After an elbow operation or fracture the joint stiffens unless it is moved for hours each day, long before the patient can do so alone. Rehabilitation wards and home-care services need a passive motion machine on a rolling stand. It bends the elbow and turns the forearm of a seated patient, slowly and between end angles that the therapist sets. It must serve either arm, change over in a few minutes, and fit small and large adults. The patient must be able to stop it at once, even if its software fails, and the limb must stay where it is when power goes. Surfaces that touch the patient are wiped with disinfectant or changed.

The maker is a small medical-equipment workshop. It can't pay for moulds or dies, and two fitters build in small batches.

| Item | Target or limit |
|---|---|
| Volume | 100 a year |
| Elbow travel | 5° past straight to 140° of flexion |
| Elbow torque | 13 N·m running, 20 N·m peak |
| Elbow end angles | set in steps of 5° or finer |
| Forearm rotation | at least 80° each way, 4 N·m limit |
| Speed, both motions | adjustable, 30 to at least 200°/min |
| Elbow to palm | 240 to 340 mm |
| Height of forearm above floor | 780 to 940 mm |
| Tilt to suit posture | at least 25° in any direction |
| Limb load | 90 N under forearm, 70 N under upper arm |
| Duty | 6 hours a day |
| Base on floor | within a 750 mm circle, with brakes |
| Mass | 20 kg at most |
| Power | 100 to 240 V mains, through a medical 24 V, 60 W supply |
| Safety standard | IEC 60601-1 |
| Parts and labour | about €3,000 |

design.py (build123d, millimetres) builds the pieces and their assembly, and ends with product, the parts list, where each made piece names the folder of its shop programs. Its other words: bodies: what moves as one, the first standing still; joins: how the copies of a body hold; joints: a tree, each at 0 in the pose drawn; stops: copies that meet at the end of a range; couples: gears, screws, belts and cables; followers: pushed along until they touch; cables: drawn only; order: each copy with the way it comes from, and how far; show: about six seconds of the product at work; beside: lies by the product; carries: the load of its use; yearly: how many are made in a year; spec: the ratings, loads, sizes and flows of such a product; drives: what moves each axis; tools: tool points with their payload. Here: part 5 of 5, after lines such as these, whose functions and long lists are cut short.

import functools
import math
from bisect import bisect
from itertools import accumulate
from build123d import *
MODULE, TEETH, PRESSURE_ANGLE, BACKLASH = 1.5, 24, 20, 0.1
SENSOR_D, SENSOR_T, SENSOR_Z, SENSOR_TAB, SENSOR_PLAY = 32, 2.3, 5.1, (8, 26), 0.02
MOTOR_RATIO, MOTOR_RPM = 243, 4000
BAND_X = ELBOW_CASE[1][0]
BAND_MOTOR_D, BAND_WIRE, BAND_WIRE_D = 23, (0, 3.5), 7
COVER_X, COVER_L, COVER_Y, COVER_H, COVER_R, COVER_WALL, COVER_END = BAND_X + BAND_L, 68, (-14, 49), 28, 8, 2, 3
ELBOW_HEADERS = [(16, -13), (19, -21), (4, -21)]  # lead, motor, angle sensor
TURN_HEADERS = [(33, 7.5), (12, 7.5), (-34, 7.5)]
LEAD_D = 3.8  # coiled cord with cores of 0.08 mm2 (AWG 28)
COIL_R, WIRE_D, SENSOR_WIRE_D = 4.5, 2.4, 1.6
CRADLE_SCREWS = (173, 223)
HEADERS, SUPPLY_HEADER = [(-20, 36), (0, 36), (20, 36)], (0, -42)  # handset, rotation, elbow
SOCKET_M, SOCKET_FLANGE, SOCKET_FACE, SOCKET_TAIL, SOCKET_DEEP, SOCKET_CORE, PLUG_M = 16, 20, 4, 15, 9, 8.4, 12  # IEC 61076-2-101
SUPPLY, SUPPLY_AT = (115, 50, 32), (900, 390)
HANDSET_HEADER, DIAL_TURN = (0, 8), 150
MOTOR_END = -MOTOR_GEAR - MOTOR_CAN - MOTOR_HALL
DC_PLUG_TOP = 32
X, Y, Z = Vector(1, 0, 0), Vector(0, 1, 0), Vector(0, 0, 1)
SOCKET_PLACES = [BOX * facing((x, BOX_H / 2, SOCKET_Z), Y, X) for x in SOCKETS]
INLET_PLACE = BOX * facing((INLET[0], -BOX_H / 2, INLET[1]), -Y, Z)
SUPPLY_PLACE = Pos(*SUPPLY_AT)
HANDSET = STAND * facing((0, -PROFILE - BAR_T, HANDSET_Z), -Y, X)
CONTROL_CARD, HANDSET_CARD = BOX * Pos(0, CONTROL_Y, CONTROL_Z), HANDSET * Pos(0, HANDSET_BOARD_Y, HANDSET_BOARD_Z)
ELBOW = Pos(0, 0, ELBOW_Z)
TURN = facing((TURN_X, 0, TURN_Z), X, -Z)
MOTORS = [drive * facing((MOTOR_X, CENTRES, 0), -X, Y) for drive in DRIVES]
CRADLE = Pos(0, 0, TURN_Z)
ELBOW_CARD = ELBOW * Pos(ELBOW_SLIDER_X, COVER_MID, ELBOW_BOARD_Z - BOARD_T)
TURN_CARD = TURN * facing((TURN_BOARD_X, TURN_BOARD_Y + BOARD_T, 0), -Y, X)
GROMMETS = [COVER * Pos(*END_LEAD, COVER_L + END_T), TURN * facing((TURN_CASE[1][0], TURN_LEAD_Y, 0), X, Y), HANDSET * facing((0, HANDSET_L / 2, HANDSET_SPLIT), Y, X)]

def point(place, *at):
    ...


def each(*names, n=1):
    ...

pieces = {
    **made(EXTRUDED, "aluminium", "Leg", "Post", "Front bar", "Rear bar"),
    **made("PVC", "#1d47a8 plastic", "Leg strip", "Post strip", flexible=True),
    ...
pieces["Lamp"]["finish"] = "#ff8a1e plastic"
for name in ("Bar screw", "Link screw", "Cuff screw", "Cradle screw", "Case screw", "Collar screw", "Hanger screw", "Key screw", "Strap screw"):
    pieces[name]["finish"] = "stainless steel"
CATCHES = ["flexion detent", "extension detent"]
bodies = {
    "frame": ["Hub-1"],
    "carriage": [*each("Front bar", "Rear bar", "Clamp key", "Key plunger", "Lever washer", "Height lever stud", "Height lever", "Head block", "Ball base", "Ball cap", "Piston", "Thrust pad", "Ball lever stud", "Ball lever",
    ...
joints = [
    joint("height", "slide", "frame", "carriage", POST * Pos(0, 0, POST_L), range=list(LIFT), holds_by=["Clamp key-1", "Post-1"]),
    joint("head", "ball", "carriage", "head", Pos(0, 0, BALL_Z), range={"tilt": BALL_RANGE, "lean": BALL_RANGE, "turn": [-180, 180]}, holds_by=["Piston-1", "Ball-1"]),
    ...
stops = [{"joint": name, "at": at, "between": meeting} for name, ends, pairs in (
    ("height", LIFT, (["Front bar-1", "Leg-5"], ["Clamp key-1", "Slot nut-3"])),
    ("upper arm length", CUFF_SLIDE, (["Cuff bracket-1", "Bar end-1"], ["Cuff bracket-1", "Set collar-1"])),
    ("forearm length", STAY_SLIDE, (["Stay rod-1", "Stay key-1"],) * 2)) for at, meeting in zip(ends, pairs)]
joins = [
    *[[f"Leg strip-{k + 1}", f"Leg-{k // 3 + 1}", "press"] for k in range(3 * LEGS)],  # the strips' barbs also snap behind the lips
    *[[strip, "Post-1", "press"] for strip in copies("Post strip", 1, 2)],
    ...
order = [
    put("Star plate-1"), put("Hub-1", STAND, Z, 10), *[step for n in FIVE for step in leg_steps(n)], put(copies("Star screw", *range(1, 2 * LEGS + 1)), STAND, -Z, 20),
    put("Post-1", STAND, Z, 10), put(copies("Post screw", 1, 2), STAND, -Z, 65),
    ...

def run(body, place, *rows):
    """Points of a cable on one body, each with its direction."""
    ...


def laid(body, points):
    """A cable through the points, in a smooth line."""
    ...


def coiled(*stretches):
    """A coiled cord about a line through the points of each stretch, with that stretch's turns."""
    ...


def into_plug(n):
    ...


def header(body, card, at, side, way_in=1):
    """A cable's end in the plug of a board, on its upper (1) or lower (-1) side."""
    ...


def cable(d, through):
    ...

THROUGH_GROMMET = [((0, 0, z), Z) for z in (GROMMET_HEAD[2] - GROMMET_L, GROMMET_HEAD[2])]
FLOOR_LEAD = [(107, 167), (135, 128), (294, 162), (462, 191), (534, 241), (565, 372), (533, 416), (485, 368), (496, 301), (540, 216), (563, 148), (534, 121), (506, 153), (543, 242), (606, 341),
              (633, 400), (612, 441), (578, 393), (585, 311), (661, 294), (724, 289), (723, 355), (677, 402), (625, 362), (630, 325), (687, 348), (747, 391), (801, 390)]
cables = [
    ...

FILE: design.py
    cable(LEAD_D, [*header("stay", TURN_CARD, TURN_HEADERS[0], -1, -1), *run("stay", GROMMETS[1], *THROUGH_GROMMET), *run("stay", Location(), ((408, 8, 667), (-3, 0, -1))),
                   *coiled(("stay", 5, [(396, 7, 662), (360, 5, 646), (292, 1, 602)]), ("stay", 10, [(292, 1, 602), (240, 2, 570), (182, 5, 543)]), ("stay", 11, [(182, 5, 543), (142, 5, 524), (95, 10, 508)]),
                           ("frame", 46, [(95, 10, 508), (45, 20, 495), (5, 24, 491), (-24, 9, 491), (-44, -14, 491), (-34, -42, 493), (-5, -61, 499), (26, -67, 507), (52, -42, 505), (59, -8, 494)])),
                   *run("frame", Location(), ((56, 16, 487), (0, 3, -1))), *into_plug(2)]),
    cable(LEAD_D, [*header("carriage", HANDSET_CARD, HANDSET_HEADER, 1, -1), *run("carriage", HANDSET, ((6, 50, 18), Y)), *run("carriage", GROMMETS[2], *THROUGH_GROMMET), *run("carriage", Location(), ((14, -55, 519), -X), ((-3, -53, 500), -Z)),
                   *coiled(("carriage", 5, [(-6, -52, 488), (-8, -54, 450), (-8, -56, 415)]), ("carriage", 18, [(-8, -56, 415), (0, -66, 366), (30, -62, 348), (58, -48, 364)]),
                           ("frame", 18, [(58, -48, 364), (61, -45, 430), (62, -26, 476)])),
                   *run("frame", Location(), ((64, -5, 484), Y)), *into_plug(1)]),
    cable(LEAD_D, [*run("frame", INLET_PLACE, ((0, 0, DC_PLUG_TOP), Z)), *laid("frame", [(34, 26, 215), (55, 90, 130), (80, 160, 40), *[(x, y, LEAD_D / 2) for x, y in FLOOR_LEAD]])[1:],
                   *run("frame", SUPPLY_PLACE, ((-SUPPLY[0] / 2, 0, SUPPLY[2] / 2), X))]),
    cable(WIRE_D, [*run("forearm", MOTORS[0], ((0, 0, MOTOR_END), -Z)), *run("forearm", ELBOW, ((117, 14, -8), X - 3 * Y)), *header("forearm", ELBOW_CARD, ELBOW_HEADERS[1], -1)]),
    cable(WIRE_D, [*run("stay", MOTORS[1], ((0, 0, MOTOR_END), -Z)), *run("stay", TURN, ((115, 16, 2), -Y), ((104, 4, 7), -X - Y)), *header("stay", TURN_CARD, TURN_HEADERS[1], -1)]),
    cable(SENSOR_WIRE_D, [*run("forearm", ELBOW, ((SENSOR_TAB[1], 0, SENSOR_Z + 1), X), ((BAND_X, *BAND_WIRE), X), ((COVER_X + COVER_END, BAND_WIRE[0], BAND_WIRE[1] - 2), X), ((97, -2, -8), X)),
                          *header("forearm", ELBOW_CARD, ELBOW_HEADERS[2], -1)]),
    cable(SENSOR_WIRE_D, [*run("stay", TURN, ((SENSOR_TAB[1], 0, SENSOR_Z + 1), X), ((46, 2, SENSOR_Z + 1), X)), *header("stay", TURN_CARD, TURN_HEADERS[2], -1)]),
    *[cable(3, [*run("frame", place, ((0, 0, -SOCKET_TAIL), -Z)), *header("frame", CONTROL_CARD, at, 1)]) for place, at in zip(SOCKET_PLACES, HEADERS)],
    cable(WIRE_D, [*run("frame", INLET_PLACE, ((0, 0, -18), -Z)), *run("frame", CONTROL_CARD, ((0, SUPPLY_HEADER[1] - 7, 17), Y)), *header("frame", CONTROL_CARD, SUPPLY_HEADER, 1)]),
]

# The gear rooms are packed with lithium soap grease NLGI 2: friction 0.10 at this crawl, so the worm gives 0.42. The gear motor's 1.8 N m (2.5 for short times) x 24 x 0.42 is 18 N m (25).
# On each machine a trimmer sets each bridge's current limit against a torque gauge: the elbow to 20 N m, the rotation to 4. At rest the worms lock themselves, and the gearheads hold them besides.
# At 13 N m a tooth bears 720 N: about 450 MPa on the aluminium bronze flank (DIN 3996). At 20 N m the loaded worm bearing has a static safety of 2.
TORQUES = {"elbow": (13, 20), "rotation": (4, 4)}

product = {
    "name": "Elbow and forearm passive motion machine",
    "yearly": 100,
    "pieces": pieces,
    "bodies": bodies,
    "joins": joins,
    "joints": joints,
    "stops": stops,
    "couples": [{"follows": "elbow worm", "drive": "elbow", "ratio": -TEETH, "between": ["Worm-1", "Worm wheel-1"]},
                {"follows": "rotation worm", "drive": "rotation", "ratio": TEETH, "between": ["Worm-2", "Worm wheel-2"]}],
    "followers": [{"joint": name, "between": [f"Detent ball-{n}", "Limit scale-1"], "toward": -1} for n, name in enumerate(CATCHES, 1)],
    "drives": [{"joint": name, "by": each("Gearhead", "Motor shaft", n=n), "rated": rated, "peak": peak, "speed": round(6 * MOTOR_RPM / MOTOR_RATIO / TEETH, 1)}
               for n, (name, (rated, peak)) in enumerate(TORQUES.items(), 1)],
    "tools": [{"on": "Forearm cuff-1", "at": point(CRADLE, CRADLE_SCREWS[0], 0, 0), "payload_kg": 9}],  # the permitted limb load; a forearm and hand weigh 2 kg
    "cables": cables,
    "beside": ["Supply-1", "Left cuff-1"],
    "order": order,
    "show": [{"move": {"elbow": 60, "rotation": 80}, "seconds": 1.5}, {"move": {"elbow": 140, "rotation": 0}, "seconds": 1.2}, {"move": {"elbow": 55, "rotation": -80}, "seconds": 1.3},
             {"move": {"elbow": 0, "rotation": 0}, "seconds": 1.2}, {"move": {"height": -40, "forearm length": -40}, "seconds": 0.6}, {"move": {"height": 0, "forearm length": 0}, "seconds": 0.6}],
    "carries": [{"on": ["Forearm cuff-1"], "newtons": 90}, {"on": ["Upper cuff-1"], "newtons": 70}],
    "spec": {"grams": 17000, "volts": 24, "watts": 60,  # the mass is an estimate; the watts are the supply's
             "loads": [{"joint": name, "newton_metres": peak} for name, (_, peak) in TORQUES.items()]},
}
